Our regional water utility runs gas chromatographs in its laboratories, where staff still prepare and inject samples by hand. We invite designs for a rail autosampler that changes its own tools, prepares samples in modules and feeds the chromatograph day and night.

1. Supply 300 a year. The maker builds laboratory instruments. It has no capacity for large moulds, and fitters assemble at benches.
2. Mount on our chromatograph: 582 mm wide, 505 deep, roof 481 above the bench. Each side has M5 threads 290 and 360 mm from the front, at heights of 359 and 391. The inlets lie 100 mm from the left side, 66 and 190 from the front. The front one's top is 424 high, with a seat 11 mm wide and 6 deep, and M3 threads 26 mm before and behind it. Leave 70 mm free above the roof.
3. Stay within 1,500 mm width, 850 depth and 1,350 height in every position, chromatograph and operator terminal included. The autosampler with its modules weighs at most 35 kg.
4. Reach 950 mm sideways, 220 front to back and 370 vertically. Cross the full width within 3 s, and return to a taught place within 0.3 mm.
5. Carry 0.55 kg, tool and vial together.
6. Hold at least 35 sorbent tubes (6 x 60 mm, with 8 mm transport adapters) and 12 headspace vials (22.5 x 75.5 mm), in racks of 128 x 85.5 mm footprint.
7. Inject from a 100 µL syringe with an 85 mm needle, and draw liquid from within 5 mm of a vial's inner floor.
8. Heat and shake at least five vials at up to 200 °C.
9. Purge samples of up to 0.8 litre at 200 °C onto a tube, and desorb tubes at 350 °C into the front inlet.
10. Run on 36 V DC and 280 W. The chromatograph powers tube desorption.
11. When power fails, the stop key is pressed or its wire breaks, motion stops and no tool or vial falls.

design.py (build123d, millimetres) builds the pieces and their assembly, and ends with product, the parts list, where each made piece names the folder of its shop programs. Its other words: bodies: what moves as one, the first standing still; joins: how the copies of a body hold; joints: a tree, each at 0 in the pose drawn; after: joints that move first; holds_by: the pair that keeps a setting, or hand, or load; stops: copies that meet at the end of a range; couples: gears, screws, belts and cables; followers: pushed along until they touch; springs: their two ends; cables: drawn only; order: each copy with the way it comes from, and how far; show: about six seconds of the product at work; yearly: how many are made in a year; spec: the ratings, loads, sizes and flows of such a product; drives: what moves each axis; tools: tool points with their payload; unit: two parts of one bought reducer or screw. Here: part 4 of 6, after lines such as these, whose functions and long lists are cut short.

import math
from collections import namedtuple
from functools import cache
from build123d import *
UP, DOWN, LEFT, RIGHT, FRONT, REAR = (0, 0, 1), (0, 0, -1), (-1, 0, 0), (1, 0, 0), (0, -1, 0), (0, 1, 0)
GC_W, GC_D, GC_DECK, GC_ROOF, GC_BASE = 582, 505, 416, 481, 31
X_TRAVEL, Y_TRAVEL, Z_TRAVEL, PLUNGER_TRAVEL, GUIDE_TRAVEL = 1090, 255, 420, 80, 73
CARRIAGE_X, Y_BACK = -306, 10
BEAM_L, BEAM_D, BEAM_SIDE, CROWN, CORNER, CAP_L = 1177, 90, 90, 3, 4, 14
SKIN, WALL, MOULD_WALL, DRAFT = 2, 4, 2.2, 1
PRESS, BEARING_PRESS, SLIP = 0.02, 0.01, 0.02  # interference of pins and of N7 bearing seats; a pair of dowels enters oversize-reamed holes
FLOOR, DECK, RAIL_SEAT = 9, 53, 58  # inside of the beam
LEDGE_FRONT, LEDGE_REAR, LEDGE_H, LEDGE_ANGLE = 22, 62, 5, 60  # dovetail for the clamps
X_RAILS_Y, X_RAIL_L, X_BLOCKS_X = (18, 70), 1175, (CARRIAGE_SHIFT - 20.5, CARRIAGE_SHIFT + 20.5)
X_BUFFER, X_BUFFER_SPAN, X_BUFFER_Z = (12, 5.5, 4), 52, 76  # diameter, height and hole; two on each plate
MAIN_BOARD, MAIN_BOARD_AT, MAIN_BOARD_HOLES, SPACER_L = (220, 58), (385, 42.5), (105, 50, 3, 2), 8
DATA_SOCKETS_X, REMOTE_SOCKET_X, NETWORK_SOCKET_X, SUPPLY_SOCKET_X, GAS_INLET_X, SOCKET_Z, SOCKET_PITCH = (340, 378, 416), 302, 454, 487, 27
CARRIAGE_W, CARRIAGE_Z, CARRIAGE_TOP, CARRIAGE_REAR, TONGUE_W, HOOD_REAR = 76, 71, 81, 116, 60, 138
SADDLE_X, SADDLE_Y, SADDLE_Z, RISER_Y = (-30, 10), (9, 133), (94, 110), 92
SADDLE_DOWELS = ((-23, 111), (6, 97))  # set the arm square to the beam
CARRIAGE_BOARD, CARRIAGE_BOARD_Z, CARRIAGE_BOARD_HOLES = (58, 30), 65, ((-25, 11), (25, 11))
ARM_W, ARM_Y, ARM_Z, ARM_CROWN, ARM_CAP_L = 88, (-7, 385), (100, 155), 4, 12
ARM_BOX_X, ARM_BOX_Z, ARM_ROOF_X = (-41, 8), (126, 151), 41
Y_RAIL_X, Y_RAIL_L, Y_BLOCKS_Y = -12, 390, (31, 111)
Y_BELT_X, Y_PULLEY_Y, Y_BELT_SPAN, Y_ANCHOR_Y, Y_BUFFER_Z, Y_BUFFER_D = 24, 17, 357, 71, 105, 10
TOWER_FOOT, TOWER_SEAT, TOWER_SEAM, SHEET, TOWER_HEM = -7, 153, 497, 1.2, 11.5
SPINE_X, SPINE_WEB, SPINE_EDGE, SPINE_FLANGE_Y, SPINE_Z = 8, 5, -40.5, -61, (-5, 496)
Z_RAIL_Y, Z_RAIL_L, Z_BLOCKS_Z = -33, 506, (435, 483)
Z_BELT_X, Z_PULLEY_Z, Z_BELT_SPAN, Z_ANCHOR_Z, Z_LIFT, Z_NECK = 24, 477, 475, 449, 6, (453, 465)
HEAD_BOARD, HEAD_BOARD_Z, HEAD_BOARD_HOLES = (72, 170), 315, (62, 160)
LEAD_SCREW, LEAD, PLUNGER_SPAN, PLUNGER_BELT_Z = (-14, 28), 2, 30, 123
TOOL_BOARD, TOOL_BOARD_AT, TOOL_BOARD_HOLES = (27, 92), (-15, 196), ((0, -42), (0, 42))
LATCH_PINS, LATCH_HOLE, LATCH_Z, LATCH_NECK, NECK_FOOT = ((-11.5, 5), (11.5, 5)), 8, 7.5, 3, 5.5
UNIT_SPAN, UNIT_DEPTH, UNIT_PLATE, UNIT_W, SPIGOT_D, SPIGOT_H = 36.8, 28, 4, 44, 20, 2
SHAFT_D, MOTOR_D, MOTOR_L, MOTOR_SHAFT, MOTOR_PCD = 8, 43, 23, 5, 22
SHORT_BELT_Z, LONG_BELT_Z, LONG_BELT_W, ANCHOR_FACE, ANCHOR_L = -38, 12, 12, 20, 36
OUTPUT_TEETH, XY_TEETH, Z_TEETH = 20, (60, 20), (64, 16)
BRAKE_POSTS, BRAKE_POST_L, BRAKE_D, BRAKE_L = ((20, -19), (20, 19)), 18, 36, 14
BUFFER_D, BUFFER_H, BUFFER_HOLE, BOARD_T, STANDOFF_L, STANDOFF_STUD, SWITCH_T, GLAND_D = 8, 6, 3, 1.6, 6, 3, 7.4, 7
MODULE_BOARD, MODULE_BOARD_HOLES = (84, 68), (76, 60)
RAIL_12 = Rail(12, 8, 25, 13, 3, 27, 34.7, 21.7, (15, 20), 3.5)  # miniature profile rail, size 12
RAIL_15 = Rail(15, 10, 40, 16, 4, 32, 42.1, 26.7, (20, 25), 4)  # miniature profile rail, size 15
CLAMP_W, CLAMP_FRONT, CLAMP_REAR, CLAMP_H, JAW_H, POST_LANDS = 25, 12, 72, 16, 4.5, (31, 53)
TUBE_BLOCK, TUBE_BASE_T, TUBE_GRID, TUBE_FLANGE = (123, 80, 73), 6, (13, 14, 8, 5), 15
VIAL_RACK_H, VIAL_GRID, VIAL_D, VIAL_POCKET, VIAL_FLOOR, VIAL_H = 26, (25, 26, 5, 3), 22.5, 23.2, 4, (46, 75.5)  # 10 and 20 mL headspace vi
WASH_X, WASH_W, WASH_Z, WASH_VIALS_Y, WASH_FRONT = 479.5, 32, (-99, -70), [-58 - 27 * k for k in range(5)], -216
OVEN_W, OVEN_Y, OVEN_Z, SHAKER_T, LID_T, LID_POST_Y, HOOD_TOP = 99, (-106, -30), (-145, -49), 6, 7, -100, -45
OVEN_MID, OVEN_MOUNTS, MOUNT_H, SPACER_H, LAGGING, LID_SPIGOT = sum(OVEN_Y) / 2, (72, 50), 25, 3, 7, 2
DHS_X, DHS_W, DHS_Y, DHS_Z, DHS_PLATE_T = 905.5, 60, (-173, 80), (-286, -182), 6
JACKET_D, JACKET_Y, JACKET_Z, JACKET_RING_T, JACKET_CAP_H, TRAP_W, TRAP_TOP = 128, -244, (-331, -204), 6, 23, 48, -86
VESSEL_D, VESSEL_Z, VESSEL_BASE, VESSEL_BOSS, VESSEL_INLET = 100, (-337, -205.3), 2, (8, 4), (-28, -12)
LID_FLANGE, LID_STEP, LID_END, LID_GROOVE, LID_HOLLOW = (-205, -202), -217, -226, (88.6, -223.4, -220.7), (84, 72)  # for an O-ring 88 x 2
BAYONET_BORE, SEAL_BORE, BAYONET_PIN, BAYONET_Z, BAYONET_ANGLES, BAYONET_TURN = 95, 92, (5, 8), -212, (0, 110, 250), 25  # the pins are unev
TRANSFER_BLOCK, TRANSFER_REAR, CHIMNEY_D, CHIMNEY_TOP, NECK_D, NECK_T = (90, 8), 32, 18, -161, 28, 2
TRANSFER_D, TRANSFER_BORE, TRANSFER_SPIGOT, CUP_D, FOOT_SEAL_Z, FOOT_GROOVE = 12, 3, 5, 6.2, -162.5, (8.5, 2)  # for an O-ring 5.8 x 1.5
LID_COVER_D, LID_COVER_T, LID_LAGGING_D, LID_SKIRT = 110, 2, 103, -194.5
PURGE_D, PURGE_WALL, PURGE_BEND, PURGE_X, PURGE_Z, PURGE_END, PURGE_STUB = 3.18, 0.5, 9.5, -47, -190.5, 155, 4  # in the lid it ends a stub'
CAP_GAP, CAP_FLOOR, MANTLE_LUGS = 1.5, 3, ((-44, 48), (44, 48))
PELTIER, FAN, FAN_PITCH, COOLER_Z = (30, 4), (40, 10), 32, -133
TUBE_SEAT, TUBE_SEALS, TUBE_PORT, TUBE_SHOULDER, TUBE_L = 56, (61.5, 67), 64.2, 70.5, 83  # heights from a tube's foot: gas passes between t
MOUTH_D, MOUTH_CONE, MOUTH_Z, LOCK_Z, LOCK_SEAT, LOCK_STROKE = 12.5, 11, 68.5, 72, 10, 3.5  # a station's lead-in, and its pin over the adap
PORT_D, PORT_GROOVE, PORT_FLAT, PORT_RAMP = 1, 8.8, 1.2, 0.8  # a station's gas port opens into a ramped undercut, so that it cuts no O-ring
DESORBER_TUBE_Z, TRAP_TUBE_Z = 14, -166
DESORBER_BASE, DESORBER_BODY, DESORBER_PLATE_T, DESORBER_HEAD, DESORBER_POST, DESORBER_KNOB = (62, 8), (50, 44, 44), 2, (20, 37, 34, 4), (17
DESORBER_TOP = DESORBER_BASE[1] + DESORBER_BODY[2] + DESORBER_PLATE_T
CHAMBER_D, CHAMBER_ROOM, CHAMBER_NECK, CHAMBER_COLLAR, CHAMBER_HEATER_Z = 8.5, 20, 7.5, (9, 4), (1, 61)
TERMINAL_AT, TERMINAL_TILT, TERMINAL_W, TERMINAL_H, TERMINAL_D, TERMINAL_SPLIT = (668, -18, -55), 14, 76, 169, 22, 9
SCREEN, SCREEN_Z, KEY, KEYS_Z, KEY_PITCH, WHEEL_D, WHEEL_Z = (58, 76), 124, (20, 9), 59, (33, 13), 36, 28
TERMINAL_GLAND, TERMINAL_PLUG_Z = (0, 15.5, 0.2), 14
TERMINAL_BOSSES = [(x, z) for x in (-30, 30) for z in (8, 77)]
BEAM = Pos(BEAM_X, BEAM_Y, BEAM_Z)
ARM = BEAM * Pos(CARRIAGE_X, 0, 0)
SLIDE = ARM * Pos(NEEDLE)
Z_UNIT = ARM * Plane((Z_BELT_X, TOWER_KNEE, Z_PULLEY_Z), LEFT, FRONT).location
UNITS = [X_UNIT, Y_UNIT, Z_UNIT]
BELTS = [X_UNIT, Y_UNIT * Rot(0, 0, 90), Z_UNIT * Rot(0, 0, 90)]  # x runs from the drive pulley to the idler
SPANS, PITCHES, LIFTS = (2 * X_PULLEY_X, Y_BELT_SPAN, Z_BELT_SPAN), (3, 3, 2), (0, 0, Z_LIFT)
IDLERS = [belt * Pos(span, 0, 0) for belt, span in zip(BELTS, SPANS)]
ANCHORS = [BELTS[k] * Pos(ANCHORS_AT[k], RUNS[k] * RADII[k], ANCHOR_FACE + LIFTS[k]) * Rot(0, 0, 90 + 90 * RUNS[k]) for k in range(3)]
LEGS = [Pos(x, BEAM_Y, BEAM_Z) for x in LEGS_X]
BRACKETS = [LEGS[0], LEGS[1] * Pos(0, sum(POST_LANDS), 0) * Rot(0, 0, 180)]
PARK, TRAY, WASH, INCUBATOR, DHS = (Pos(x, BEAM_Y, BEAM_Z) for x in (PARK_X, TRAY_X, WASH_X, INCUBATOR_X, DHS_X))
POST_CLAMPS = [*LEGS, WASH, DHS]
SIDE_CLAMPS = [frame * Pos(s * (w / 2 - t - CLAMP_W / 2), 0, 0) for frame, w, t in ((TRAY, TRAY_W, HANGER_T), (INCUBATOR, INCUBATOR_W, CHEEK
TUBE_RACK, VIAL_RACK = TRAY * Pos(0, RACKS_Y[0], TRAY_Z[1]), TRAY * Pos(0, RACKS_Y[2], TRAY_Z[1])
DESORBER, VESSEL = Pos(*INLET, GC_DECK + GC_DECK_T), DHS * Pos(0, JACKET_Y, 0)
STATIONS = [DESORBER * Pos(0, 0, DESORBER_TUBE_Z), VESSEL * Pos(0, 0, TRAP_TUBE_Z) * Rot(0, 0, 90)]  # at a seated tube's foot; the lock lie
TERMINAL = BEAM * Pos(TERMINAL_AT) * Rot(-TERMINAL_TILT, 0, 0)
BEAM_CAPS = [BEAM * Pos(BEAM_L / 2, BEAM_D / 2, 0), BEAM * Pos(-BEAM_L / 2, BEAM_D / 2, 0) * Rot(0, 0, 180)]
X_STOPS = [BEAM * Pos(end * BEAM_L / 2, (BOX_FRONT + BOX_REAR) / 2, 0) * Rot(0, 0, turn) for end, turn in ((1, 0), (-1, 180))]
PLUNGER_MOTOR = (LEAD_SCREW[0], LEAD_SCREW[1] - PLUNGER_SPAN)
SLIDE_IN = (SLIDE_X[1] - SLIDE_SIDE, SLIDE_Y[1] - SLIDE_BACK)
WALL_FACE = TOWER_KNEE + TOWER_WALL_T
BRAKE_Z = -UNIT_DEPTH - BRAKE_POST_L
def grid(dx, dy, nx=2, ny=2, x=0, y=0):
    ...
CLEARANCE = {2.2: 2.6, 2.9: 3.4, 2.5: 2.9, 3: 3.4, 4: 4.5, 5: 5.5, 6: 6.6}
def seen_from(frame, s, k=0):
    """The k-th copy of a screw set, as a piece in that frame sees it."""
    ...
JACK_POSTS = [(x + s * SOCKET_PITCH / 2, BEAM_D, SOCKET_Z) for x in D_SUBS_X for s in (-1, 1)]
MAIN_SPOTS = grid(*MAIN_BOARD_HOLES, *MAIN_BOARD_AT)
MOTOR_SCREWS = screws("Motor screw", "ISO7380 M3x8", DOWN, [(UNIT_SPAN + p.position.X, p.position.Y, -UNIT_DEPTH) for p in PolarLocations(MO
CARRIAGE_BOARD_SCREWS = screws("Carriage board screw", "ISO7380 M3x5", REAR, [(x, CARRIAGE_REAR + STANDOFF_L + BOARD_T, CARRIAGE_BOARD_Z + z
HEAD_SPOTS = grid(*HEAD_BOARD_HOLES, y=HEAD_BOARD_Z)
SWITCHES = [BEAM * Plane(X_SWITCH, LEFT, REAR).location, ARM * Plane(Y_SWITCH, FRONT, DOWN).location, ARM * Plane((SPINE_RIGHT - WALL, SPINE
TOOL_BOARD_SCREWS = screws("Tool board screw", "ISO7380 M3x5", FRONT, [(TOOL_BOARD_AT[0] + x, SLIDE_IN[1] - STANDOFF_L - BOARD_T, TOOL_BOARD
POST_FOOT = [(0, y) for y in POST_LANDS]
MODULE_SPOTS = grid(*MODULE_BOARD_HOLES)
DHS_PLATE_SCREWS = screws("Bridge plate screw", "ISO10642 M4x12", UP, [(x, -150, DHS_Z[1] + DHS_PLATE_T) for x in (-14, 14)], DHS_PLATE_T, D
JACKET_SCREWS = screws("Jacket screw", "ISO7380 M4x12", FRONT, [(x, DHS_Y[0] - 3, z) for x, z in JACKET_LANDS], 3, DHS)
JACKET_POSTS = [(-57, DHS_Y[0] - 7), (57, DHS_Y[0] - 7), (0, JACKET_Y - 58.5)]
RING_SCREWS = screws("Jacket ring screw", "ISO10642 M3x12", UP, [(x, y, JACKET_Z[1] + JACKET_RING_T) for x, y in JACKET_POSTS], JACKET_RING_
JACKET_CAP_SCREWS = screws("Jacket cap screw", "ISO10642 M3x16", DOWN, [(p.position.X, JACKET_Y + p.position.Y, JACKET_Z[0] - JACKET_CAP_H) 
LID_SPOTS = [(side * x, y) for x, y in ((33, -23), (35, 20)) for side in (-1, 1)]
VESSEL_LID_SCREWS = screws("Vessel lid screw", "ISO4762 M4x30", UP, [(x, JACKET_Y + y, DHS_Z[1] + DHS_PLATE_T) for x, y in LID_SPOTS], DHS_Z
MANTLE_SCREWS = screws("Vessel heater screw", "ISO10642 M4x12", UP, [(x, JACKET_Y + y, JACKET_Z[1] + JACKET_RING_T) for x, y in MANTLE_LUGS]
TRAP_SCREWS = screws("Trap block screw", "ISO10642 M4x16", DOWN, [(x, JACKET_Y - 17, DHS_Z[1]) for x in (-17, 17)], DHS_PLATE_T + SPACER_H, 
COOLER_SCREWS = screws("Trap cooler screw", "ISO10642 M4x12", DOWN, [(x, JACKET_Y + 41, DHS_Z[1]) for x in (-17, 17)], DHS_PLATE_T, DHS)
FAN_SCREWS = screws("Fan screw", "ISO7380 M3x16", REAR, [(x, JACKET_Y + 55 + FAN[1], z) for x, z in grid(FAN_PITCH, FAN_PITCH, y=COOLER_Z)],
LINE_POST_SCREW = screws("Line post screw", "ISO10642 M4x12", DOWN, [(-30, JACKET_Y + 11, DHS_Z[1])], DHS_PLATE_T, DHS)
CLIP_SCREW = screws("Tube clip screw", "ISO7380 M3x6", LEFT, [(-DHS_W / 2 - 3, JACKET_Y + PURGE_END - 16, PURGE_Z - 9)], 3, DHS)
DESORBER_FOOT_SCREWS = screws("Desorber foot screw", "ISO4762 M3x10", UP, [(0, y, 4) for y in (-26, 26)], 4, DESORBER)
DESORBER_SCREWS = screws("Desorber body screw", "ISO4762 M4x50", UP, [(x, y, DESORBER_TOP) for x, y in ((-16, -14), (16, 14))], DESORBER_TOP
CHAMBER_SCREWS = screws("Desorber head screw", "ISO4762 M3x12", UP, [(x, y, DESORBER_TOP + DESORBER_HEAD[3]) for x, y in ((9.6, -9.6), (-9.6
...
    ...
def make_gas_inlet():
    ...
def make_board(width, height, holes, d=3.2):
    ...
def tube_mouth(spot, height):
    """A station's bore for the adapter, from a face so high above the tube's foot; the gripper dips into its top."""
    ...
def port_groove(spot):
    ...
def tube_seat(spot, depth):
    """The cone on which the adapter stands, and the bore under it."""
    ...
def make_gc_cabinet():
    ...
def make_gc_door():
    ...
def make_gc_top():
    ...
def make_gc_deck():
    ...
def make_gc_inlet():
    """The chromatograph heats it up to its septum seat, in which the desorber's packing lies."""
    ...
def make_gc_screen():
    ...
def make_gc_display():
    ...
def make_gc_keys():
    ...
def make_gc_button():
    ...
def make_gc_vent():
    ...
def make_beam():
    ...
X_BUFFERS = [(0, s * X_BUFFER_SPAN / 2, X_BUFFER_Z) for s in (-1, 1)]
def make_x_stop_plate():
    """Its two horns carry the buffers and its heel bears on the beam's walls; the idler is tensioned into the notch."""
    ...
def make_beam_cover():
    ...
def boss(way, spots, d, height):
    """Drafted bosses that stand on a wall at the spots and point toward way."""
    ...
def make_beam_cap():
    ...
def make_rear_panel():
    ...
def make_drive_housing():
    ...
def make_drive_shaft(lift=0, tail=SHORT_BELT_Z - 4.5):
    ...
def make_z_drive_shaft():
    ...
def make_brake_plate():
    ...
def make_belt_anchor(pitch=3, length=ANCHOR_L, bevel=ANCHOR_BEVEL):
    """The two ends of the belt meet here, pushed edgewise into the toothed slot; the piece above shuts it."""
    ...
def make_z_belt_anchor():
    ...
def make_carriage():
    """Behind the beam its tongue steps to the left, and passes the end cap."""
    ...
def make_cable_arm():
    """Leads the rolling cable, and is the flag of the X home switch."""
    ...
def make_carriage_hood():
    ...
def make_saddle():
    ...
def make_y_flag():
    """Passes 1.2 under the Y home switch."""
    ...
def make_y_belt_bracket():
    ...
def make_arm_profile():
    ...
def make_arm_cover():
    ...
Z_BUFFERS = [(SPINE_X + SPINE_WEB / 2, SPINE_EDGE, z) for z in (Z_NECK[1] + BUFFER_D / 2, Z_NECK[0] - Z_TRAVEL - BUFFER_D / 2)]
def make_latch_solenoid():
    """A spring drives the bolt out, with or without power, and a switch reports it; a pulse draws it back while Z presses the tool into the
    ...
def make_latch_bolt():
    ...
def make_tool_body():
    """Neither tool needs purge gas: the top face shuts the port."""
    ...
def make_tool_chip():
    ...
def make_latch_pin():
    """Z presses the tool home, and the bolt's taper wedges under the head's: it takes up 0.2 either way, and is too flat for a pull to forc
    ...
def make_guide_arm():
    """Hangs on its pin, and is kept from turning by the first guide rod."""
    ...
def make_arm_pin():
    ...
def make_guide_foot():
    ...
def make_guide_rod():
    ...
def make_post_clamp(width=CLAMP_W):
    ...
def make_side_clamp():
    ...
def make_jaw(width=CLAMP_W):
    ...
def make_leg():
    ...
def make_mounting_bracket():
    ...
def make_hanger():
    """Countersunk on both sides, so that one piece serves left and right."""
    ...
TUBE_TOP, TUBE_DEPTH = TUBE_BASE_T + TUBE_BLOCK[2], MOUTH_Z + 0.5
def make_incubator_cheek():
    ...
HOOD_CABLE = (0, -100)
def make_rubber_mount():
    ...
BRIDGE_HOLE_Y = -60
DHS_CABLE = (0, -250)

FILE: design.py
def make_bridge_plate():
    half, top = DHS_W / 2, DHS_Z[1] + DHS_PLATE_T
    with BuildPart() as plate:
        right = [(half, DHS_Y[1], 2), (half, -200, 10), (half + 12, -222, 10), (half + 12, -274, 8)]
        prism("Z", outline(*right, *[(-x, y, r) for x, y, r in right[::-1]]), DHS_Z[1], top)
        drill(UP, [(0, JACKET_Y, top)], NECK_D, DHS_PLATE_T)
        drill(UP, [(0, BRIDGE_HOLE_Y, top)], 22, DHS_PLATE_T)
        drill(UP, [(x, y, top) for x, y in POST_FOOT], CLEARANCE[6], DHS_PLATE_T)
        for s in (DHS_PLATE_SCREWS, VESSEL_LID_SCREWS, TRAP_SCREWS, COOLER_SCREWS, LINE_POST_SCREW):
            pass_holes(s, depth=DHS_PLATE_T)
    return plate.part


def jacket_outline(inset=0):
    half, rear = JACKET_D / 2 - inset, DHS_Y[0] - inset
    with BuildSketch() as sketch:
        with BuildLine():
            Polyline((half, JACKET_Y), (half, rear), (-half, rear), (-half, JACKET_Y))
            ThreePointArc((-half, JACKET_Y), (0, JACKET_Y - half), (half, JACKET_Y))
        make_face()
        fillet(sketch.vertices().group_by(Axis.Y)[-1], 6 if inset > 3 else 5 - inset)
    return sketch.sketch


def jacket_section():
    return jacket_outline() - jacket_outline(3) + [rectangle(x - 4.6, x + 4.6, y - 4.6, y + 4.6, 3) for x, y in JACKET_POSTS]


def make_jacket():
    with BuildPart() as jacket:
        prism("Z", jacket_section(), *JACKET_Z)
        pass_holes(JACKET_SCREWS)
        drill(REAR, [(DHS_CABLE[0], DHS_Y[0], DHS_CABLE[1])], 12, 3)
        tap_holes(RING_SCREWS)
    return jacket.part


def scalloped(d, deep, turn=0, y=0):
    with BuildSketch() as sketch:
        with Locations((0, y)):
            Circle(d / 2)
            with PolarLocations(d / 2 + 12 - deep, 8, turn):
                Circle(12, mode=Mode.SUBTRACT)
    return sketch.sketch


def make_jacket_ring():
    top = JACKET_Z[1] + JACKET_RING_T
    with BuildPart() as ring:
        prism("Z", jacket_outline(), JACKET_Z[1], top)
        prism("Z", scalloped(JACKET_D - 4, 8, y=JACKET_Y), top, top + 3)
        drill(UP, [(0, JACKET_Y, top + 3)], VESSEL_D + 4, JACKET_RING_T + 3)
        pass_holes(RING_SCREWS)
        pass_holes(MANTLE_SCREWS)
    return ring.part


CAP_ROOM, CAP_INSIDE = VESSEL_D + 2 * LAGGING + 2, JACKET_Z[0] - JACKET_CAP_H + CAP_FLOOR


def make_jacket_cap():
    """The vessel's cool foot: the hand turns the vessel on and off its lid by it, and at the bayonet's stop it lies flush with the jacket."""
    low, top = JACKET_Z[0] - JACKET_CAP_H, JACKET_Z[0] - CAP_GAP
    with BuildPart() as cap:
        prism("Z", jacket_outline(), low, top)
        drill(UP, [(0, JACKET_Y, top)], CAP_ROOM, top - CAP_INSIDE)
        pass_holes(JACKET_CAP_SCREWS, depth=CAP_FLOOR)
    return cap.part


VESSEL_FEET = mouths(seen_from(VESSEL, JACKET_CAP_SCREWS))


def make_foot_lagging():
    top = JACKET_Z[0] - CAP_GAP
    with BuildPart() as lagging:
        rod(CAP_ROOM, CAP_INSIDE, top)
        drill(UP, [(0, 0, top)], VESSEL_D, top - VESSEL_Z[0])
        drill(UP, [(p.X, p.Y, VESSEL_Z[0]) for p in VESSEL_FEET], VESSEL_BOSS[0] + 0.4, VESSEL_Z[0] - CAP_INSIDE)
    return lagging.part


def make_vessel_heater():
    """A lagged mantle; it stays in the jacket, with its leads, when the vessel is taken out."""
    low, top = JACKET_Z
    with BuildPart() as mantle:
        rod(JACKET_D - 8, low, top, at=(0, JACKET_Y, 0))
        for lug in mouths(MANTLE_SCREWS):
            rod(16, -10, 0, at=lug)
        drill(UP, [(0, JACKET_Y, top)], VESSEL_D + 1, top - low)
        cut(-6, 6, JACKET_Y - JACKET_D, JACKET_POSTS[2][1] + 5, low, top)
        drill(UP, mouths(MANTLE_SCREWS), 4, 8)
    return mantle.part


def bayonet_slot():
    """For the pin on +x, which lies at its closed end; it runs round, and up to a funnel in the rim."""
    half, rim, reach = BAYONET_PIN[0] / 2, VESSEL_Z[1], (SEAL_BORE / 2 - 1, VESSEL_D / 2 + 1)
    low, top = BAYONET_Z - half - 0.2, BAYONET_Z + half
    funnel = [(half + 0.3, low), (half + 0.3, rim - 2), (half + 2.3, rim)]
    with BuildPart() as entry:
        prism("X", outline(*funnel, *[(-y, z) for y, z in funnel[::-1]]), *reach)
    with BuildPart() as slot:
        with BuildSketch(Plane.XZ):
            add(rectangle(*reach, low, top))
        revolve(axis=Axis.Z, revolution_arc=BAYONET_TURN)
        box(*reach, -half, 0, low, top)
        add(Rot(0, 0, BAYONET_TURN) * entry.part)
    return slot.part


def make_vessel():
    """It hangs on the lid's pins, so the gas pressure stays within the two; the O-ring lies between them and the sample."""
    (low, rim), inside, (boss, boss_h), slot = VESSEL_Z, VESSEL_D - 2, VESSEL_BOSS, bayonet_slot()
    with BuildPart() as vessel:
        turned((0, low), (VESSEL_D - 4, low), (VESSEL_D, low + 2), (VESSEL_D, rim), (BAYONET_BORE + 1, rim), (BAYONET_BORE, rim - 0.5), (BAYONET_BORE, LID_STEP - 0.3), (SEAL_BORE, LID_GROOVE[2] + 0.7),
               (SEAL_BORE, LID_END), (inside, LID_END - 3), (inside, low + VESSEL_BASE + 2), (inside - 4, low + VESSEL_BASE), (0, low + VESSEL_BASE))
        add([Rot(0, 0, angle) * slot for angle in BAYONET_ANGLES], mode=Mode.SUBTRACT)
        for foot in VESSEL_FEET:
            rod(boss, 0, boss_h, at=foot)
        drill(DOWN, VESSEL_FEET, 3, boss_h + 0.5)
    return vessel.part


COVER_TOP, TRAP_FOOT, TRANSFER_TOP = DHS_Z[1] - SPACER_H, DHS_Z[1] + DHS_PLATE_T + SPACER_H, LID_FLANGE[1] + TRANSFER_BLOCK[1]
BAYONET_WAYS, BAYONET_SEAT = [tuple(p.position) for p in (Rot(0, 0, angle) * Pos(RIGHT) for angle in BAYONET_ANGLES)], VESSEL_D / 2 - 0.3 - BAYONET_PIN[1]
BAYONET_FEET = [Vector(way) * BAYONET_SEAT + (0, 0, BAYONET_Z) for way in BAYONET_WAYS]
LID_HEATER_HOLES = [(x, TRANSFER_REAR, LID_FLANGE[1] + TRANSFER_BLOCK[1] / 2) for x in (11, 0, -11)]  # cartridge, thermal fuse, sensor
PURGE_KNEE = (PURGE_X, VESSEL_INLET[1] + VESSEL_INLET[0] - PURGE_X)  # the purge tube runs to here at 45 degrees


def make_vessel_lid():
    """Hollow, so that it warms up with the vessel."""
    (under, top), (root, low, high), (mouth, roof), upper, lower = LID_FLANGE, LID_GROOVE, LID_HOLLOW, BAYONET_BORE - 0.4, SEAL_BORE - 0.3
    with BuildPart() as lid:
        turned((TRANSFER_SPIGOT, under), (roof, under), (mouth, LID_END), (lower - 1.6, LID_END), (lower, LID_END + 0.8), (lower, low), (root, low), (root, high), (lower, high), (lower, LID_STEP),
               (upper - 1, LID_STEP), (upper, LID_STEP + 0.5), (upper, under), (VESSEL_D, under), (VESSEL_D, top), (TRANSFER_SPIGOT, top))
        for way, foot in zip(BAYONET_WAYS, BAYONET_FEET):
            drill(way, [foot + Vector(way) * BAYONET_PIN[1]], *BAYONET_PIN)
        drill(UP, [(*VESSEL_INLET, top)], 3.25, top - under)
        tap_holes(seen_from(VESSEL, VESSEL_LID_SCREWS))
    return lid.part


def make_bayonet_pin():
    """Bronze, so that it doesn't gall in the stainless vessel."""
    d, length = BAYONET_PIN
    with BuildPart() as pin:
        turned((0, 0), (d - 0.5, 0), (d + 0.03, 0.5), (d + 0.03, length - 0.3), (d - 0.6, length), (0, length))
    return pin.part


TRANSFER_END, CUP_FLOOR = CHIMNEY_TOP + NECK_T, TRAP_TUBE_Z - 0.5


def make_transfer_tube():
    """Heated over its whole length; the sorbent tube's foot is sealed in its cup, so that no sample meets the cold trap block."""
    (under, top), (root, width), spigot = LID_FLANGE, FOOT_GROOVE, TRANSFER_SPIGOT - 0.1
    with BuildPart() as tube:
        turned((TRANSFER_BORE, under), (spigot, under), (spigot, top), (TRANSFER_D, top), (TRANSFER_D, TRANSFER_END - 0.5), (TRANSFER_D - 1, TRANSFER_END), (TRANSFER_BORE, TRANSFER_END))
        drill(UP, [(0, 0, TRANSFER_END)], CUP_D, TRANSFER_END - CUP_FLOOR, 0.6)
        rod(root, FOOT_SEAL_Z - width / 2, FOOT_SEAL_Z + width / 2, mode=Mode.SUBTRACT)
    return tube.part


def make_purge_tube():
    """Brings the purge gas in from a union that stands free beside the body."""
    foot = (*VESSEL_INLET, LID_END + PURGE_STUB)
    with BuildPart() as tube:
        with BuildLine():
            FilletPolyline(foot, (*VESSEL_INLET, PURGE_Z), (*PURGE_KNEE, PURGE_Z), (PURGE_X, PURGE_END, PURGE_Z), radius=PURGE_BEND)
        with BuildSketch(Plane(foot)):
            Circle(PURGE_D / 2)
            Circle(PURGE_D / 2 - PURGE_WALL, mode=Mode.SUBTRACT)
        sweep()
    return tube.part


def make_purge_union():
    """z = 0 is the end of the purge tube in it; its branch points down and takes the relief valve."""
    with BuildPart() as union:
        turned((0, -10), (7, -10), (7, 16), (0, 16))
        rod(6.6, 0, 16, at=(0, 0, 3), way=REAR)
        for low, top in ((-9.5, -3), (0.5, 5.5), (9, 15.5)):
            prism("Z", hexagon(9.5), low, top)
        prism("Y", Pos(0, 3) * hexagon(9.5), 9, 15.5)
        bore(UP, [(0, 0, 16)], (PURGE_D, 0), (PURGE_D, 10), (2.2, 10), (2.2, 16), (PURGE_D, 16), (PURGE_D, 26))
        bore(REAR, [(0, 16, 3)], (PURGE_D, 0), (PURGE_D, 10), (2, 10), (2, 16))
    return union.part


def make_relief_valve():
    """Drawn shut; z = 0 is the end of its stub in the union. It lets off the steam of an overheated sample."""
    with BuildPart() as valve:
        turned((0, 0), (PURGE_D, 0), (PURGE_D, 12), (12, 12), (12, 38), (7, 38), (7, 51), (0, 51))
        prism("Z", hexagon(13), 14, 22)
        prism("Z", hexagon(9.5), 44, 50.5)
        drill(DOWN, [(0, 0, 0)], 2, 16)
        bore(UP, [(0, 0, 51)], (PURGE_D, 0), (PURGE_D, 10), (2, 10), (2, 25))
    return valve.part


def make_tube_clip():
    """Steadies the purge tube just ahead of its union."""
    (face, y, screw), wall, half = CLIP_SCREW.seats[0], -DHS_W / 2, 3.5
    with BuildPart() as clip:
        prism("Y", outline((wall, screw - 4.5), (wall, PURGE_Z + half), (PURGE_X - half, PURGE_Z + half, 3), (PURGE_X - half, PURGE_Z - half, 3), (face, PURGE_Z - half, 1), (face, screw - 4.5)), y - 4, y + 4)
        drill(REAR, [(PURGE_X, y + 4, PURGE_Z)], PURGE_D + 0.1, 8)
        pass_holes(CLIP_SCREW)
    return clip.part


def purge_way(width):
    """The slot in which the purge tube leaves the lid."""
    return slots([PURGE_KNEE], 2 * math.dist(VESSEL_INLET, PURGE_KNEE) + width, width, 135)


def make_transfer_block():
    """Heats the lid, and by its chimney the transfer tube, up to the sorbent tube's foot."""
    (d, _), low = TRANSFER_BLOCK, LID_FLANGE[1]
    with BuildPart() as block:
        rod(d, low, TRANSFER_TOP)
        cut(-d, d, TRANSFER_REAR, d, low, TRANSFER_TOP)
        rod(CHIMNEY_D, TRANSFER_TOP, CHIMNEY_TOP)
        drill(DOWN, [(0, 0, low)], TRANSFER_D + 0.1, CHIMNEY_TOP - low, 0.5)
        pocket("Z", purge_way(7), low, TRANSFER_TOP)
        drill(UP, [(x, y, TRANSFER_TOP) for x, y in LID_SPOTS], CLEARANCE[4], TRANSFER_TOP - low)
        drill(REAR, LID_HEATER_HOLES[:1], 4, 42)
        drill(REAR, LID_HEATER_HOLES[1:], 4.2, 21)
    return block.part


def make_transfer_lagging():
    low, top = LID_FLANGE[1], TRANSFER_TOP + LAGGING
    with BuildPart() as lagging:
        rod(LID_LAGGING_D, low, top)
        bore(DOWN, [(0, 0, low)], (TRANSFER_BLOCK[0], 0), (TRANSFER_BLOCK[0], TRANSFER_TOP - low), (CHIMNEY_D, TRANSFER_TOP - low), (CHIMNEY_D, top - low))
        drill(UP, [(x, y, top) for x, y in LID_SPOTS], 10.4, LAGGING)
        pocket("Z", purge_way(7), low, PURGE_Z + 2)
        cut(-LID_COVER_D, PURGE_X + 3.5, PURGE_KNEE[1], LID_COVER_D, low, PURGE_Z + 2)
        for x, _, _ in LID_HEATER_HOLES:
            cut(x - 1.5, x + 1.5, TRANSFER_REAR, LID_COVER_D, low, PURGE_Z + 1)  # slit for a lead
    return lagging.part


def make_lid_cover():
    roof = COVER_TOP - LID_COVER_T
    with BuildPart() as cover:
        prism("Z", scalloped(LID_COVER_D, 1.5, 22.5), LID_SKIRT, COVER_TOP)
        bore(DOWN, [(0, 0, LID_SKIRT)], (LID_LAGGING_D, 0), (LID_LAGGING_D, roof - LID_SKIRT), (NECK_D, roof - LID_SKIRT), (NECK_D, COVER_TOP - LID_SKIRT))
        drill(UP, [(x, y, COVER_TOP) for x, y in LID_SPOTS], CLEARANCE[4], LID_COVER_T)
        cut(-15, 15, TRANSFER_REAR, LID_COVER_D, LID_SKIRT, roof)  # way out for the heater's leads
        cut(-LID_COVER_D, PURGE_X + 3.5, PURGE_KNEE[1] + 6, LID_COVER_D, LID_SKIRT, roof)  # and for the purge tube
    return cover.part


TRAP_REAR, TRAP_VENT, TRAP_SENSOR = JACKET_Y + 21, (TRAP_W / 2, JACKET_Y, TRAP_TUBE_Z + TUBE_PORT), (19, JACKET_Y + 21, COOLER_Z)


def trap_blank():
    half, lock, neck = TRAP_W / 2, TRAP_TUBE_Z + LOCK_Z, TRANSFER_END + 0.3 - TRAP_FOOT
    with BuildPart() as block:
        prism("Z", rectangle(-half, half, JACKET_Y - half, TRAP_REAR, 3), TRAP_FOOT, TRAP_TOP)
        drill(UP, [(0, JACKET_Y, TRAP_TOP)], 22, 2)
        tube_mouth((0, JACKET_Y, TRAP_TOP), TRAP_TOP - TRAP_TUBE_Z)
        tube_seat((0, JACKET_Y, TRAP_TUBE_Z + TUBE_SEAT), TRAP_TUBE_Z + TUBE_SEAT - TRAP_FOOT)
        bore(DOWN, [(0, JACKET_Y, TRAP_FOOT)], (NECK_D, 0), (NECK_D, neck), (TRANSFER_D + 4, neck), (TRANSFER_D + 4, neck + 3))  # air stands round the hot chimney
        bore(LEFT, [(-half, JACKET_Y, lock)], (9, 0), (9, half - LOCK_SEAT), (5, half - LOCK_SEAT), (5, half))
        tap(RIGHT, [TRAP_VENT], 5, 6)
        bore(RIGHT, [TRAP_VENT], (3, 0), (3, half - 8), (PORT_D, half - 8), (PORT_D, half))
        drill(REAR, [TRAP_SENSOR], 4.2, 21)
        tap_holes(TRAP_SCREWS)
    return block.part


def make_trap_block():
    """The purge gas rises through the tube, and leaves between its O-rings by the vent."""
    with BuildPart() as block:
        add(trap_blank())
        port_groove((0, *TRAP_VENT[1:]))
    return block.part


def make_trap_cooler():
    """The Peltier element's heat sink; the fan blows through its slots, and out at both sides."""
    low, rear = DHS_Z[1] + DHS_PLATE_T, mouths(FAN_SCREWS)[0].Y
    with BuildPart() as cooler:
        prism("Z", rectangle(-TRAP_W / 2, TRAP_W / 2, TRAP_REAR + PELTIER[1], rear, 3), low, TRAP_TOP - 4)
        for _, z in grid(0, 8.5, 1, 3, y=COOLER_Z):
            cut(-TRAP_W, TRAP_W, rear - 14, rear, z - 3, z + 3)
        drill(UP, [(0, JACKET_Y + 41, TRAP_TOP - 4)], 16, 12, 0.5)
        tap_holes(COOLER_SCREWS)
        tap_holes(FAN_SCREWS)
    return cooler.part


def make_peltier():
    side, thick = PELTIER
    with BuildPart() as element:
        box(-side / 2, side / 2, TRAP_REAR, TRAP_REAR + thick, COOLER_Z - side / 2, COOLER_Z + side / 2)
    return element.part


def make_fan():
    side, thick = FAN
    with BuildPart() as fan:
        prism("Z", rectangle(-side / 2, side / 2, -side / 2, side / 2, 3), 0, thick)
        drill(UP, [(0, 0, thick)], side - 2, thick)
        rod(20, 0, thick - 1)
        for turn in range(0, 180, 45):
            prism("Z", slots([(0, 0)], side - 1, 2, turn), 2, thick - 2)
        drill(UP, [(x, y, thick) for x, y in grid(FAN_PITCH, FAN_PITCH)], CLEARANCE[3], thick)
    return fan.part


def make_line_post():
    """The lock's air line is tied to it."""
    with BuildPart() as column:
        turned((0, 0), (10, 0), (10, 75), (0, 75))
        drill(DOWN, [(0, 0, 0)], 4, 10)
    return column.part


def make_trap_post():
    with BuildPart() as column:
        turned((0, -12), (15, -12), (16.04, -11), (16.04, 0), (15.9, 0.2), (15.9, 44), (12, 47), (0, 47))
    return column.part


# Thermal desorber

DESORBER_PORTS = [(-DESORBER_BODY[0] / 2, 0, z) for z in (19, 32, 45)]  # cooling air: one in, two out
DESORBER_LEADS_Z, LINER_TOP = 30, DESORBER_TUBE_Z + TUBE_SEAT
HEAD_ROOM, STUB = 15, (1.6, 0.8, 14)  # the heater reaches up into the head; the carrier gas's capillary


def make_desorber_base():
    d, height = DESORBER_BASE
    with BuildPart() as base:
        turned((CHAMBER_ROOM, 0), (d, 0), (d, height - 1), (d - 2, height), (CHAMBER_ROOM, height))
        pass_holes(DESORBER_FOOT_SCREWS, height - DESORBER_FOOT_SCREWS.grip)
        tap_holes(DESORBER_SCREWS, height)
        drill(UP, [(*DESORBER_POST, height)], 4 - PRESS, height)
    return base.part


def make_desorber_body():
    (w, d, h), low = DESORBER_BODY, DESORBER_BASE[1]
    with BuildPart() as body:
        prism("Z", outline((-w / 2, -d / 2, 2), (w / 2 - 14, -d / 2, 2), (w / 2, 10 - d / 2, 2), (w / 2, d / 2, 2), (-w / 2, d / 2, 2)), low, low + h)
        drill(UP, [(0, 0, low + h)], CHAMBER_ROOM, h, 0.5)  # air stands between the heater and this housing
        pass_holes(DESORBER_SCREWS)
        tap_holes(CHAMBER_SCREWS)
        tap(UP, [(*DESORBER_KNOB, low + h)], 4, 8)
        tap(LEFT, DESORBER_PORTS, 5, 6)
        drill(LEFT, DESORBER_PORTS, 2.5, w / 2 - 5)
        drill(REAR, [(0, d / 2, DESORBER_LEADS_Z)], 6.5, d / 2 - 5)
        tap_holes(PORT_PLATE_SCREWS)
    return body.part


def make_port_plate():
    w, d, _ = DESORBER_BODY
    with BuildPart() as plate:
        prism("X", rectangle(-d / 2, d / 2, DESORBER_BASE[1] + 0.5, DESORBER_TOP, 2), -w / 2, -w / 2 - PORT_PLATE_SCREWS.grip)
        drill(RIGHT, DESORBER_PORTS, 10, PORT_PLATE_SCREWS.grip)
        pass_holes(PORT_PLATE_SCREWS)
    return plate.part


def make_desorber_plate():
    w, d, _ = DESORBER_BODY
    with BuildPart() as plate:
        prism("Z", rectangle(-w / 2, w / 2, -d / 2 - 4.5, d / 2, 3), DESORBER_TOP - DESORBER_PLATE_T, DESORBER_TOP)
        drill(UP, [(0, 0, DESORBER_TOP)], CHAMBER_ROOM + 0.2, DESORBER_PLATE_T)
        drill(UP, [(x, y, DESORBER_TOP) for x, y in (DESORBER_POST, DESORBER_KNOB)], CLEARANCE[4], DESORBER_PLATE_T)
        pass_holes(DESORBER_SCREWS)
        pass_holes(CHAMBER_SCREWS)
    return plate.part


def make_thumb_screw():
    with BuildPart() as screw:
        turned((0, -8), (3.2, -8), (4, -7.6), (4, 0), (7, 0), (7, 19), (9, 19), (9, 25), (8, 26), (0, 26))
    return screw.part


def make_desorber_head():
    """Stays cool, and holds the adapter's O-rings; the carrier gas enters between them."""
    (d, height, flange, thick), (collar, deep), stub = DESORBER_HEAD, CHAMBER_COLLAR, STUB[0]
    top, low, pilot = DESORBER_TOP + height, DESORBER_TOP - DESORBER_PLATE_T - 2, CHAMBER_ROOM - 0.1
    with BuildPart() as head:
        turned((0, low), (pilot - 1, low), (pilot, low + 0.5), (pilot, DESORBER_TOP), (flange, DESORBER_TOP), (flange, DESORBER_TOP + thick), (d, DESORBER_TOP + thick), (d, top - 1), (d - 2, top), (0, top))
        tube_mouth((0, 0, top), top - DESORBER_TUBE_Z)
        port_groove((0, 0, DESORBER_TUBE_Z + TUBE_PORT))
        bore(DOWN, [(0, 0, low)], (HEAD_ROOM, 0), (HEAD_ROOM, LINER_TOP - deep - low), (collar + 0.1, LINER_TOP - deep - low), (collar + 0.1, LINER_TOP - low))
        drill(REAR, [(0, d / 2, DESORBER_TUBE_Z + LOCK_Z)], 5, d / 2)
        bore(LEFT, [(-d / 2, 0, DESORBER_TUBE_Z + TUBE_PORT)], (stub + 0.1, 0), (stub + 0.1, 4), (PORT_D, 4), (PORT_D, d / 2))
        pass_holes(CHAMBER_SCREWS, depth=thick)
    return head.part


LINER_FOOT, LINER_SHOULDER, LINER_SPIGOT, LINER_OUTLET = -12, -0.5, 3.8, 2.5


def make_desorber_liner():
    """The chamber round the tube, heated down to its shoulder; this presses the packing, and the spigot ends inside the hot inlet. The thin neck keeps the heat from the head."""
    (collar, deep), neck = CHAMBER_COLLAR, CHAMBER_HEATER_Z[1]
    with BuildPart() as liner:
        turned((LINER_OUTLET, LINER_FOOT), (LINER_SPIGOT - 0.4, LINER_FOOT), (LINER_SPIGOT, LINER_FOOT + 0.5), (LINER_SPIGOT, LINER_SHOULDER), (CHAMBER_D - 0.4, LINER_SHOULDER), (CHAMBER_D, LINER_SHOULDER + 0.5),
               (CHAMBER_D, neck), (CHAMBER_NECK, neck), (CHAMBER_NECK, LINER_TOP - deep), (collar, LINER_TOP - deep), (collar, LINER_TOP - 0.2), (collar - 0.4, LINER_TOP), (LINER_OUTLET, LINER_TOP))
        tube_seat((0, 0, LINER_TOP), TUBE_SEAT + 1)
    return liner.part


# Terminal

def terminal_outline(inset=0):
    return rectangle(inset - TERMINAL_W / 2, TERMINAL_W / 2 - inset, inset, TERMINAL_H - inset, 4 - inset)


def terminal_room(face):
    with BuildPart() as room:
        prism("Y", terminal_outline(SKIN), TERMINAL_SPLIT, face + math.copysign(SKIN, TERMINAL_SPLIT - face), taper=DRAFT)
    return room.part


KEY_SPOTS = grid(*KEY_PITCH, y=KEYS_Z)
TERMINAL_BOARD_Y = TERMINAL_SPLIT - BOARD_T


def key_outline(k, grow=0):
    """The lower keys follow the wheel."""
    (x, z), w, h = KEY_SPOTS[k], KEY[0] / 2 + grow, KEY[1] / 2 + grow
    with BuildSketch() as sketch:
        RectangleRounded(2 * w, 2 * h, 2)
        with Locations((-x, WHEEL_Z - z)):
            Circle(WHEEL_D / 2 + 7 - grow, mode=Mode.SUBTRACT)
    return sketch.sketch


def make_terminal_front():
    with BuildPart() as shell:
        prism("Y", terminal_outline(), TERMINAL_SPLIT, 0, taper=DRAFT)
        chamfer(shell.edges().group_by(Axis.Y)[0], 0.8)
        add(terminal_room(0), mode=Mode.SUBTRACT)
        pocket("Y", rectangle(-SCREEN[0] / 2, SCREEN[0] / 2, SCREEN_Z - SCREEN[1] / 2, SCREEN_Z + SCREEN[1] / 2, 1), 0, SKIN)
        for k in range(len(KEY_SPOTS)):
            pocket("Y", Pos(KEY_SPOTS[k]) * key_outline(k), 0, SKIN)
        drill(FRONT, [(0, 0, WHEEL_Z)], WHEEL_D + 1, SKIN)
        boss(REAR, [(x, SKIN, z) for x, z in TERMINAL_BOSSES], 5, TERMINAL_BOARD_Y - SKIN)
        drill(REAR, [(x, TERMINAL_BOARD_Y, z) for x, z in TERMINAL_BOSSES], 1.8, TERMINAL_BOARD_Y - 1.5)
    return shell.part


def terminal_back_moulding():
    floor = TERMINAL_D - SKIN
    with BuildPart() as shell:
        prism("Y", terminal_outline(), TERMINAL_SPLIT, TERMINAL_D, taper=DRAFT)
        chamfer(shell.edges().group_by(Axis.Y)[-1], 0.8)
        add(terminal_room(TERMINAL_D), mode=Mode.SUBTRACT)
        boss(FRONT, [(x, floor, z) for x, z in TERMINAL_BOSSES], 5.6, floor - TERMINAL_SPLIT)
        boss(FRONT, [(x, floor, z) for x, _, z in TERMINAL_MOUNT_SCREWS.seats], 6, 6)
        drill(REAR, mouths(TERMINAL_MOUNT_SCREWS), 2.3, SKIN + 6)
        pass_holes(TERMINAL_SCREWS, depth=TERMINAL_D - TERMINAL_SPLIT, drafted=True)
    return shell.part


def make_terminal_back():
    with BuildPart() as shell:
        add(terminal_back_moulding())
        bore(DOWN, [TERMINAL_GLAND], (GLAND_D, -1), (GLAND_D, 3))
    return shell.part


def make_terminal_display():
    with BuildPart() as display:
        box(-SCREEN[0] / 2 - 2, SCREEN[0] / 2 + 2, SKIN, TERMINAL_BOARD_Y, SCREEN_Z - SCREEN[1] / 2 - 3, SCREEN_Z + SCREEN[1] / 2 + 2)
    return display.part


def make_terminal_key(k=1):
    with BuildPart() as key:
        prism("Y", key_outline(k, -0.3), -1.2, SKIN)
        prism("Y", key_outline(k, 1), SKIN, TERMINAL_BOARD_Y)  # its skirt is caught behind the shell
    return key.part


def make_jog_encoder():
    with BuildPart() as encoder:
        turned((0, 0), (20, 0), (20, 3), (6.1, 3), (6.1, 2.05), (9.2, 2.05), (9.2, 0.95), (0, 0.95))
    return encoder.part


def make_jog_wheel():
    face = TERMINAL_BOARD_Y + 2
    with BuildPart() as wheel:
        turned((0, 1), (9, 1), (9, 2), (6, 2), (6, 4), (WHEEL_D, 4), (WHEEL_D, face - 1), (WHEEL_D - 2, face), (18, face), (17, face - 0.8), (0, face - 0.8))
        drill(UP, [(9, 9, face)], 6, 1)
    return wheel.part


def make_terminal_arm():
    back = [(BEAM.inverse() * TERMINAL * Pos(0, TERMINAL_D, z)).position for z in (0, 92)]
    knee = back[0].Y + (-3 - back[0].Z) * math.tan(math.radians(TERMINAL_TILT))
    with BuildPart() as arm:
        prism("X", folded(3, 3, (back[1].Y, back[1].Z), (knee, -3), (LEDGE_REAR + 16, -3)), BEAM_L / 2 - 26, TERMINAL_AT[0] + 27)
        cut(0, TERMINAL_AT[0] - 27, 0, LEDGE_FRONT + 14, 0, 60)
        cut(0, TERMINAL_AT[0] - 27, 0, LEDGE_FRONT + 3, -4, 1)
        pass_holes(TERMINAL_ARM_SCREWS)
        pass_holes(seen_from(BEAM, TERMINAL_MOUNT_SCREWS))
    return arm.part


def make_main_board():
    return make_board(*MAIN_BOARD, tuple(grid(*MAIN_BOARD_HOLES)))


def make_carriage_board():
    return make_board(*CARRIAGE_BOARD, CARRIAGE_BOARD_HOLES)


def make_head_board():
    return make_board(*HEAD_BOARD, tuple(grid(*HEAD_BOARD_HOLES)))


def make_tool_board():
    return make_board(*TOOL_BOARD, TOOL_BOARD_HOLES)


def make_module_board():
    return make_board(*MODULE_BOARD, tuple(MODULE_SPOTS))


def make_terminal_board():
    return make_board(TERMINAL_W - 6, TERMINAL_H - 6, tuple((x, z - TERMINAL_H / 2) for x, z in TERMINAL_BOSSES), 2.7)


def driven(s):
    return [frame * facing(s.way, seat) * make_screw(s.size) for frame in s.frames for seat in s.seats]


def stood(frame, way, spots, piece):
    return [frame * facing(way, spot) * piece for spot in spots]


def set_screw(frame, shaft, z):
    return frame * facing(REAR, (0, shaft / 2 + 3.5, z)) * make_screw("ISO4026 M3x4")


def short_pulley(teeth, which):
    return make_pulley(2, teeth[which], (SHAFT_D, MOTOR_SHAFT)[which], 6, 5, tooth_phase(2, teeth, UNIT_SPAN, which))


def long_phase(k, which):
    return tooth_phase(PITCHES[k], (OUTPUT_TEETH,) * 2, SPANS[k], which)


def long_belt(k):
    return BELTS[k] * Pos(0, 0, LONG_BELT_Z + LIFTS[k]) * make_belt(PITCHES[k], (OUTPUT_TEETH,) * 2, SPANS[k], LONG_BELT_W)


MOTORS = [unit * Pos(UNIT_SPAN, 0, UNIT_PLATE - UNIT_DEPTH) for unit in UNITS]
MOTOR_HOLES = tuple((x - UNIT_SPAN, y) for x, y, _ in MOTOR_SCREWS.seats)
LOCKS, LATCHES = [station * facing(REAR, (0, 0, LOCK_Z)) for station in STATIONS], [SLIDE * facing(FRONT, (x, y, LATCH_Z)) for x, y in LATCH_PINS]

TUBES = [*[TUBE_RACK * Pos(x, y, TUBE_TOP - TUBE_DEPTH) for x, y in grid(*TUBE_GRID)], *[Pos(station.position) for station in STATIONS]]  # one stands in the desorber and one in the trap
FAN_AT, UNION = DHS * facing(REAR, (0, mouths(FAN_SCREWS)[0].Y, COOLER_Z)), VESSEL * facing(REAR, (PURGE_X, PURGE_END, PURGE_Z))
CARRIER_INLET = STATIONS[0] * facing(LEFT, (4 - DESORBER_HEAD[0] / 2, 0, TUBE_PORT))
LEAD_AXIS, PLUNGER_DRIVE = SLIDE * Pos(*LEAD_SCREW), SLIDE * Pos(*PLUNGER_MOTOR)
SHAKER, JOG = INCUBATOR * Pos(0, OVEN_MID, OVEN_Z[0]), TERMINAL * facing(FRONT, (0, TERMINAL_BOARD_Y, WHEEL_Z))
MAIN, JUNCTION = BEAM * Pos(*MAIN_BOARD_AT, FLOOR + SPACER_L), ARM * Plane((0, CARRIAGE_REAR + STANDOFF_L, CARRIAGE_BOARD_Z), LEFT, REAR).location
HEAD = ARM * Plane((0, WALL_FACE + STANDOFF_L, HEAD_BOARD_Z), LEFT, REAR).location
TOOL_NODE = SLIDE * facing(FRONT, (TOOL_BOARD_AT[0], SLIDE_IN[1] - STANDOFF_L, TOOL_BOARD_AT[1]))
GLANDS = [TERMINAL * facing(DOWN, TERMINAL_GLAND) * Pos(0, 0, 0.2), *[frame * facing(REAR, (x, y, z)) for frame, y, (x, z) in ((INCUBATOR, CLAMP_REAR + SHEET, HOOD_CABLE), (DHS, DHS_Y[1] + 2, DHS_CABLE))]]
SCREEN_AT = Pos(GC_W - 193, -26, GC_DECK + 3) * Rot(-9, 0, 0)

if __name__ == "__main__":
    flat_stator, flat_rotor = make_motor_stator(MOTOR_D, MOTOR_L, MOTOR_SHAFT, MOTOR_HOLES), make_motor_rotor(MOTOR_D, MOTOR_L, MOTOR_SHAFT, 18.5)
    housing, shaft, anchor, leg, bracket, hanger, cheek = make_drive_housing(), make_drive_shaft(), make_belt_anchor(), make_leg(), make_mounting_bracket(), make_hanger(), make_incubator_cheek()
    beam_cap, post_clamp, side_clamp, jaw, mount, key = make_beam_cap(), make_post_clamp(), make_side_clamp(), make_jaw(), make_rubber_mount(), make_terminal_key()
    tool_body, latch_pin, guide_arm, arm_pin, guide_foot, guide_rod = make_tool_body(), make_latch_pin(), make_guide_arm(), make_arm_pin(), make_guide_foot(), make_guide_rod()
    solenoid, bolt, chip, module_board, bayonet_pin = make_latch_solenoid(), make_latch_bolt(), make_tool_chip(), make_module_board(), make_bayonet_pin()
    bearing_spots = (SPIGOT_H - 5, -UNIT_DEPTH)
    vial_spots, wash_spots = [(x, y, VIAL_FLOOR) for x, y in grid(*VIAL_GRID)], [(0, y, WASH_Z[0] + VIAL_FLOOR) for y in WASH_VIALS_Y]
    assembly = Compound(children=[
        Pos() * make_gc_cabinet(),  # Chromatograph cabinet-1
        Pos() * make_gc_door(),  # Chromatograph door-1
        Pos() * make_gc_top(),  # Chromatograph detector cover-1
        Pos() * make_gc_deck(),  # Chromatograph inlet deck-1
        DESORBER * make_gc_inlet(),  # Chromatograph inlet-1
        SCREEN_AT * make_gc_screen(),  # Chromatograph screen frame-1
        SCREEN_AT * make_gc_display(),  # Chromatograph display-1
        Pos() * make_gc_keys(),  # Chromatograph key panel-1
        Pos() * make_gc_button(),  # Chromatograph door button-1
        Pos(133, 405, GC_ROOF) * make_gc_vent(),  # Chromatograph split vent-1
        *[frame * bracket for frame in BRACKETS],  # Mounting bracket
        *[frame * leg for frame in LEGS],  # Leg
        *[frame * post_clamp for frame in POST_CLAMPS],  # Post clamp
        *[frame * side_clamp for frame in SIDE_CLAMPS],  # Side clamp
        *[frame * jaw for frame in POST_CLAMPS + SIDE_CLAMPS],  # Jaw
        BEAM * make_beam(),  # Beam-1
        BEAM * make_beam_cover(),  # Beam cover-1
        *[frame * beam_cap for frame in BEAM_CAPS],  # Beam cap
        BEAM * make_rear_panel(),  # Rear panel-1
        *stood(BEAM, REAR, [(x, BEAM_D - SKIN, SOCKET_Z) for x in DATA_SOCKETS_X], make_data_socket(False)),  # Data socket
        *stood(BEAM, REAR, [(x, BEAM_D - SKIN, SOCKET_Z) for x in DATA_SOCKETS_X], make_bus_plug(True)),  # Bus plug
        BEAM * facing(REAR, (REMOTE_SOCKET_X, BEAM_D - SKIN, SOCKET_Z)) * make_data_socket(True),  # Remote socket-1
        BEAM * facing(REAR, (REMOTE_SOCKET_X, BEAM_D - SKIN, SOCKET_Z)) * make_bus_plug(False),  # Remote plug-1
        *stood(BEAM, REAR, JACK_POSTS, make_jack_post()),  # Jack post
        BEAM * facing(REAR, (GAS_INLET_X, BEAM_D, SOCKET_Z)) * make_gas_inlet(),  # Gas inlet-1
        BEAM * facing(FRONT, (GAS_INLET_X, BEAM_D - SKIN, SOCKET_Z)) * make_nut(8, 5, 2.5),  # Gas inlet nut-1
        BEAM * facing(REAR, (NETWORK_SOCKET_X, BEAM_D - SKIN, SOCKET_Z)) * make_panel_socket(16, 14),  # Network socket-1
        BEAM * facing(REAR, (SUPPLY_SOCKET_X, BEAM_D, SOCKET_Z)) * make_supply_socket(),  # Supply socket-1
        BEAM * facing(FRONT, (SUPPLY_SOCKET_X, BEAM_D - SKIN, SOCKET_Z)) * make_nut(11, 8, 2.5),  # Supply socket nut-1
        *stood(BEAM, UP, [(x, y, FLOOR) for x, y in MAIN_SPOTS], make_standoff(SPACER_L, False)),  # Main standoff
        MAIN * make_main_board(),  # Main board-1
        *[BEAM * Pos(0, y, RAIL_SEAT) * make_rail(RAIL_12, X_RAIL_L) for y in X_RAILS_Y],  # X rail
        *[ARM * Pos(x, y, RAIL_SEAT) * make_rail_block(RAIL_12) for y in X_RAILS_Y for x in X_BLOCKS_X],  # X block
        ARM * Plane((Y_RAIL_X, sum(ARM_Y) / 2, ARM_BOX_Z[0]), REAR, DOWN).location * make_rail(RAIL_15, Y_RAIL_L),  # Y rail-1
        *[ARM * Plane((Y_RAIL_X, y, ARM_BOX_Z[0]), REAR, DOWN).location * make_rail_block(RAIL_15) for y in Y_BLOCKS_Y],  # Y block
        ARM * Plane((SPINE_X, Z_RAIL_Y, SPINE_Z[0] + Z_RAIL_L / 2), UP, LEFT).location * make_rail(RAIL_12, Z_RAIL_L),  # Z rail-1
        *[ARM * Plane((SPINE_X, Z_RAIL_Y, z), UP, LEFT).location * make_rail_block(RAIL_12) for z in Z_BLOCKS_Z],  # Z block
        *[unit * housing for unit in UNITS],  # Drive housing
        *[unit * shaft for unit in UNITS[:2]],  # Drive shaft
        Z_UNIT * make_z_drive_shaft(),  # Z drive shaft-1
        *[unit * Pos(0, 0, z) * make_bearing_outer(8, 16) for unit in UNITS for z in bearing_spots],  # Drive bearing outer ring
        *[unit * Pos(0, 0, z) * make_bearing_inner(8, 16) for unit in UNITS for z in bearing_spots],  # Drive bearing inner ring
        MOTORS[0] * flat_stator,  # X motor stator-1
        MOTORS[0] * flat_rotor,  # X motor rotor-1
        MOTORS[1] * flat_stator,  # Y motor stator-1
        MOTORS[1] * flat_rotor,  # Y motor rotor-1
        MOTORS[2] * flat_stator,  # Z motor stator-1
        MOTORS[2] * flat_rotor,  # Z motor rotor-1
        *[unit * Pos(0, 0, SHORT_BELT_Z) * short_pulley(XY_TEETH, 0) for unit in UNITS[:2]],  # Large pulley
        *[unit * Pos(UNIT_SPAN, 0, SHORT_BELT_Z) * short_pulley(XY_TEETH, 1) for unit in UNITS[:2]],  # Motor pulley
        *[unit * Pos(0, 0, SHORT_BELT_Z) * make_belt(2, XY_TEETH, UNIT_SPAN, 6) for unit in UNITS[:2]],  # Motor belt
        *[unit * Pos(0, 0, LONG_BELT_Z) * make_pulley(3, OUTPUT_TEETH, SHAFT_D, LONG_BELT_W, 0, long_phase(0, 0)) for unit in UNITS[:2]],  # Output pulley
        Z_UNIT * Pos(0, 0, SHORT_BELT_Z) * short_pulley(Z_TEETH, 0),  # Z large pulley-1
        Z_UNIT * Pos(UNIT_SPAN, 0, SHORT_BELT_Z) * short_pulley(Z_TEETH, 1),  # Z motor pulley-1
        Z_UNIT * Pos(0, 0, SHORT_BELT_Z) * make_belt(2, Z_TEETH, UNIT_SPAN, 6),  # Z motor belt-1
        Z_UNIT * Pos(0, 0, LONG_BELT_Z + Z_LIFT) * make_pulley(2, OUTPUT_TEETH, SHAFT_D, LONG_BELT_W, -Z_LIFT, long_phase(2, 0)),  # Z output pulley-1
        *[set_screw(unit, SHAFT_D, SHORT_BELT_Z + set_screw_z(6, 5)) for unit in UNITS],  # Set screw
        *[set_screw(unit * Pos(UNIT_SPAN, 0, 0), MOTOR_SHAFT, SHORT_BELT_Z + set_screw_z(6, 5)) for unit in UNITS],  # Set screw
        *[set_screw(unit, SHAFT_D, LONG_BELT_Z + lift + set_screw_z(LONG_BELT_W, -lift)) for unit, lift in zip(UNITS, LIFTS)],  # Set screw
        *[set_screw(axis, d, PLUNGER_BELT_Z + set_screw_z(6, 5)) for axis, d in ((LEAD_AXIS, 6), (PLUNGER_DRIVE, 4))],  # Set screw
        long_belt(0),  # X belt-1
        long_belt(1),  # Y belt-1
        long_belt(2),  # Z belt-1
        *[IDLERS[k] * Pos(0, 0, LONG_BELT_Z) * Rot(0, 0, long_phase(k, 1)) * make_idler_wheel(3, 0, 0) for k in range(2)],  # Idler wheel
        *[frame * make_idler_sleeve(0) for frame in IDLERS[:2]],  # Idler sleeve
        IDLERS[2] * Pos(0, 0, LONG_BELT_Z + Z_LIFT) * Rot(0, 0, long_phase(2, 1)) * make_idler_wheel(2, Z_LIFT, 0),  # Z idler wheel-1
        IDLERS[2] * make_idler_sleeve(Z_LIFT),  # Z idler sleeve-1
        *[frame * anchor for frame in ANCHORS[:2]],  # Belt anchor
        ANCHORS[2] * make_z_belt_anchor(),  # Z belt anchor-1
        *stood(Z_UNIT, DOWN, [(x, y, -UNIT_DEPTH) for x, y in BRAKE_POSTS], make_standoff(BRAKE_POST_L)),  # Brake standoff
        Z_UNIT * make_brake_plate(),  # Brake plate-1
        Z_UNIT * Pos(0, 0, BRAKE_Z - 2) * make_brake_body(),  # Brake body-1
        Z_UNIT * Pos(0, 0, BRAKE_Z - 2) * make_brake_disc(),  # Brake disc-1
        *[frame * make_home_switch() for frame in SWITCHES],  # Home switch
        *[frame * make_x_stop_plate() for frame in X_STOPS],  # X stop plate
        *[buffer for frame in X_STOPS for buffer in stood(frame, LEFT, X_BUFFERS, make_buffer(*X_BUFFER))],  # X buffer
        ARM * facing(REAR, (Y_RAIL_X, ARM_Y[0], Y_BUFFER_Z)) * make_buffer(Y_BUFFER_D),  # Buffer-1
        ARM * facing(FRONT, (Y_RAIL_X, SADDLE_Y[1] + Y_TRAVEL - Y_BACK + BUFFER_H, Y_BUFFER_Z)) * make_buffer(Y_BUFFER_D),  # Buffer-2
        *stood(ARM * Pos(0, BUFFER_H, 0), FRONT, Z_BUFFERS, make_dowel(3, 2 * BUFFER_H)),  # Z stop pin
        *stood(ARM, FRONT, Z_BUFFERS, make_ring(2.8, BUFFER_D, BUFFER_H)),  # Z stop sleeve
        ARM * make_carriage(),  # Carriage-1
        ARM * make_cable_arm(),  # Cable arm-1
        ARM * make_carriage_hood(),  # Carriage hood-1
        JUNCTION * make_carriage_board(),  # Carriage board-1
        *stood(ARM, REAR, [(x, CARRIAGE_REAR, z) for x, _, z in CARRIAGE_BOARD_SCREWS.seats], make_standoff(STANDOFF_L)),  # Board standoff
        *stood(ARM, REAR, [(x, WALL_FACE, z) for x, z in HEAD_SPOTS], make_standoff(STANDOFF_L)),  # Board standoff
        *stood(SLIDE, FRONT, [(x, SLIDE_IN[1], z) for x, _, z in TOOL_BOARD_SCREWS.seats], make_standoff(STANDOFF_L)),  # Board standoff
        ARM * make_saddle(),  # Saddle-1
        *stood(ARM, UP, [(x, y, SADDLE_Z[0] - 6) for x, y in SADDLE_DOWELS], make_dowel(4, 12)),  # Saddle dowel
        ARM * make_y_belt_bracket(),  # Y belt bracket-1
        ARM * make_y_flag(),  # Y flag-1
        ARM * make_arm_profile(),  # Arm profile-1
        ARM * make_arm_cover(),  # Arm cover-1
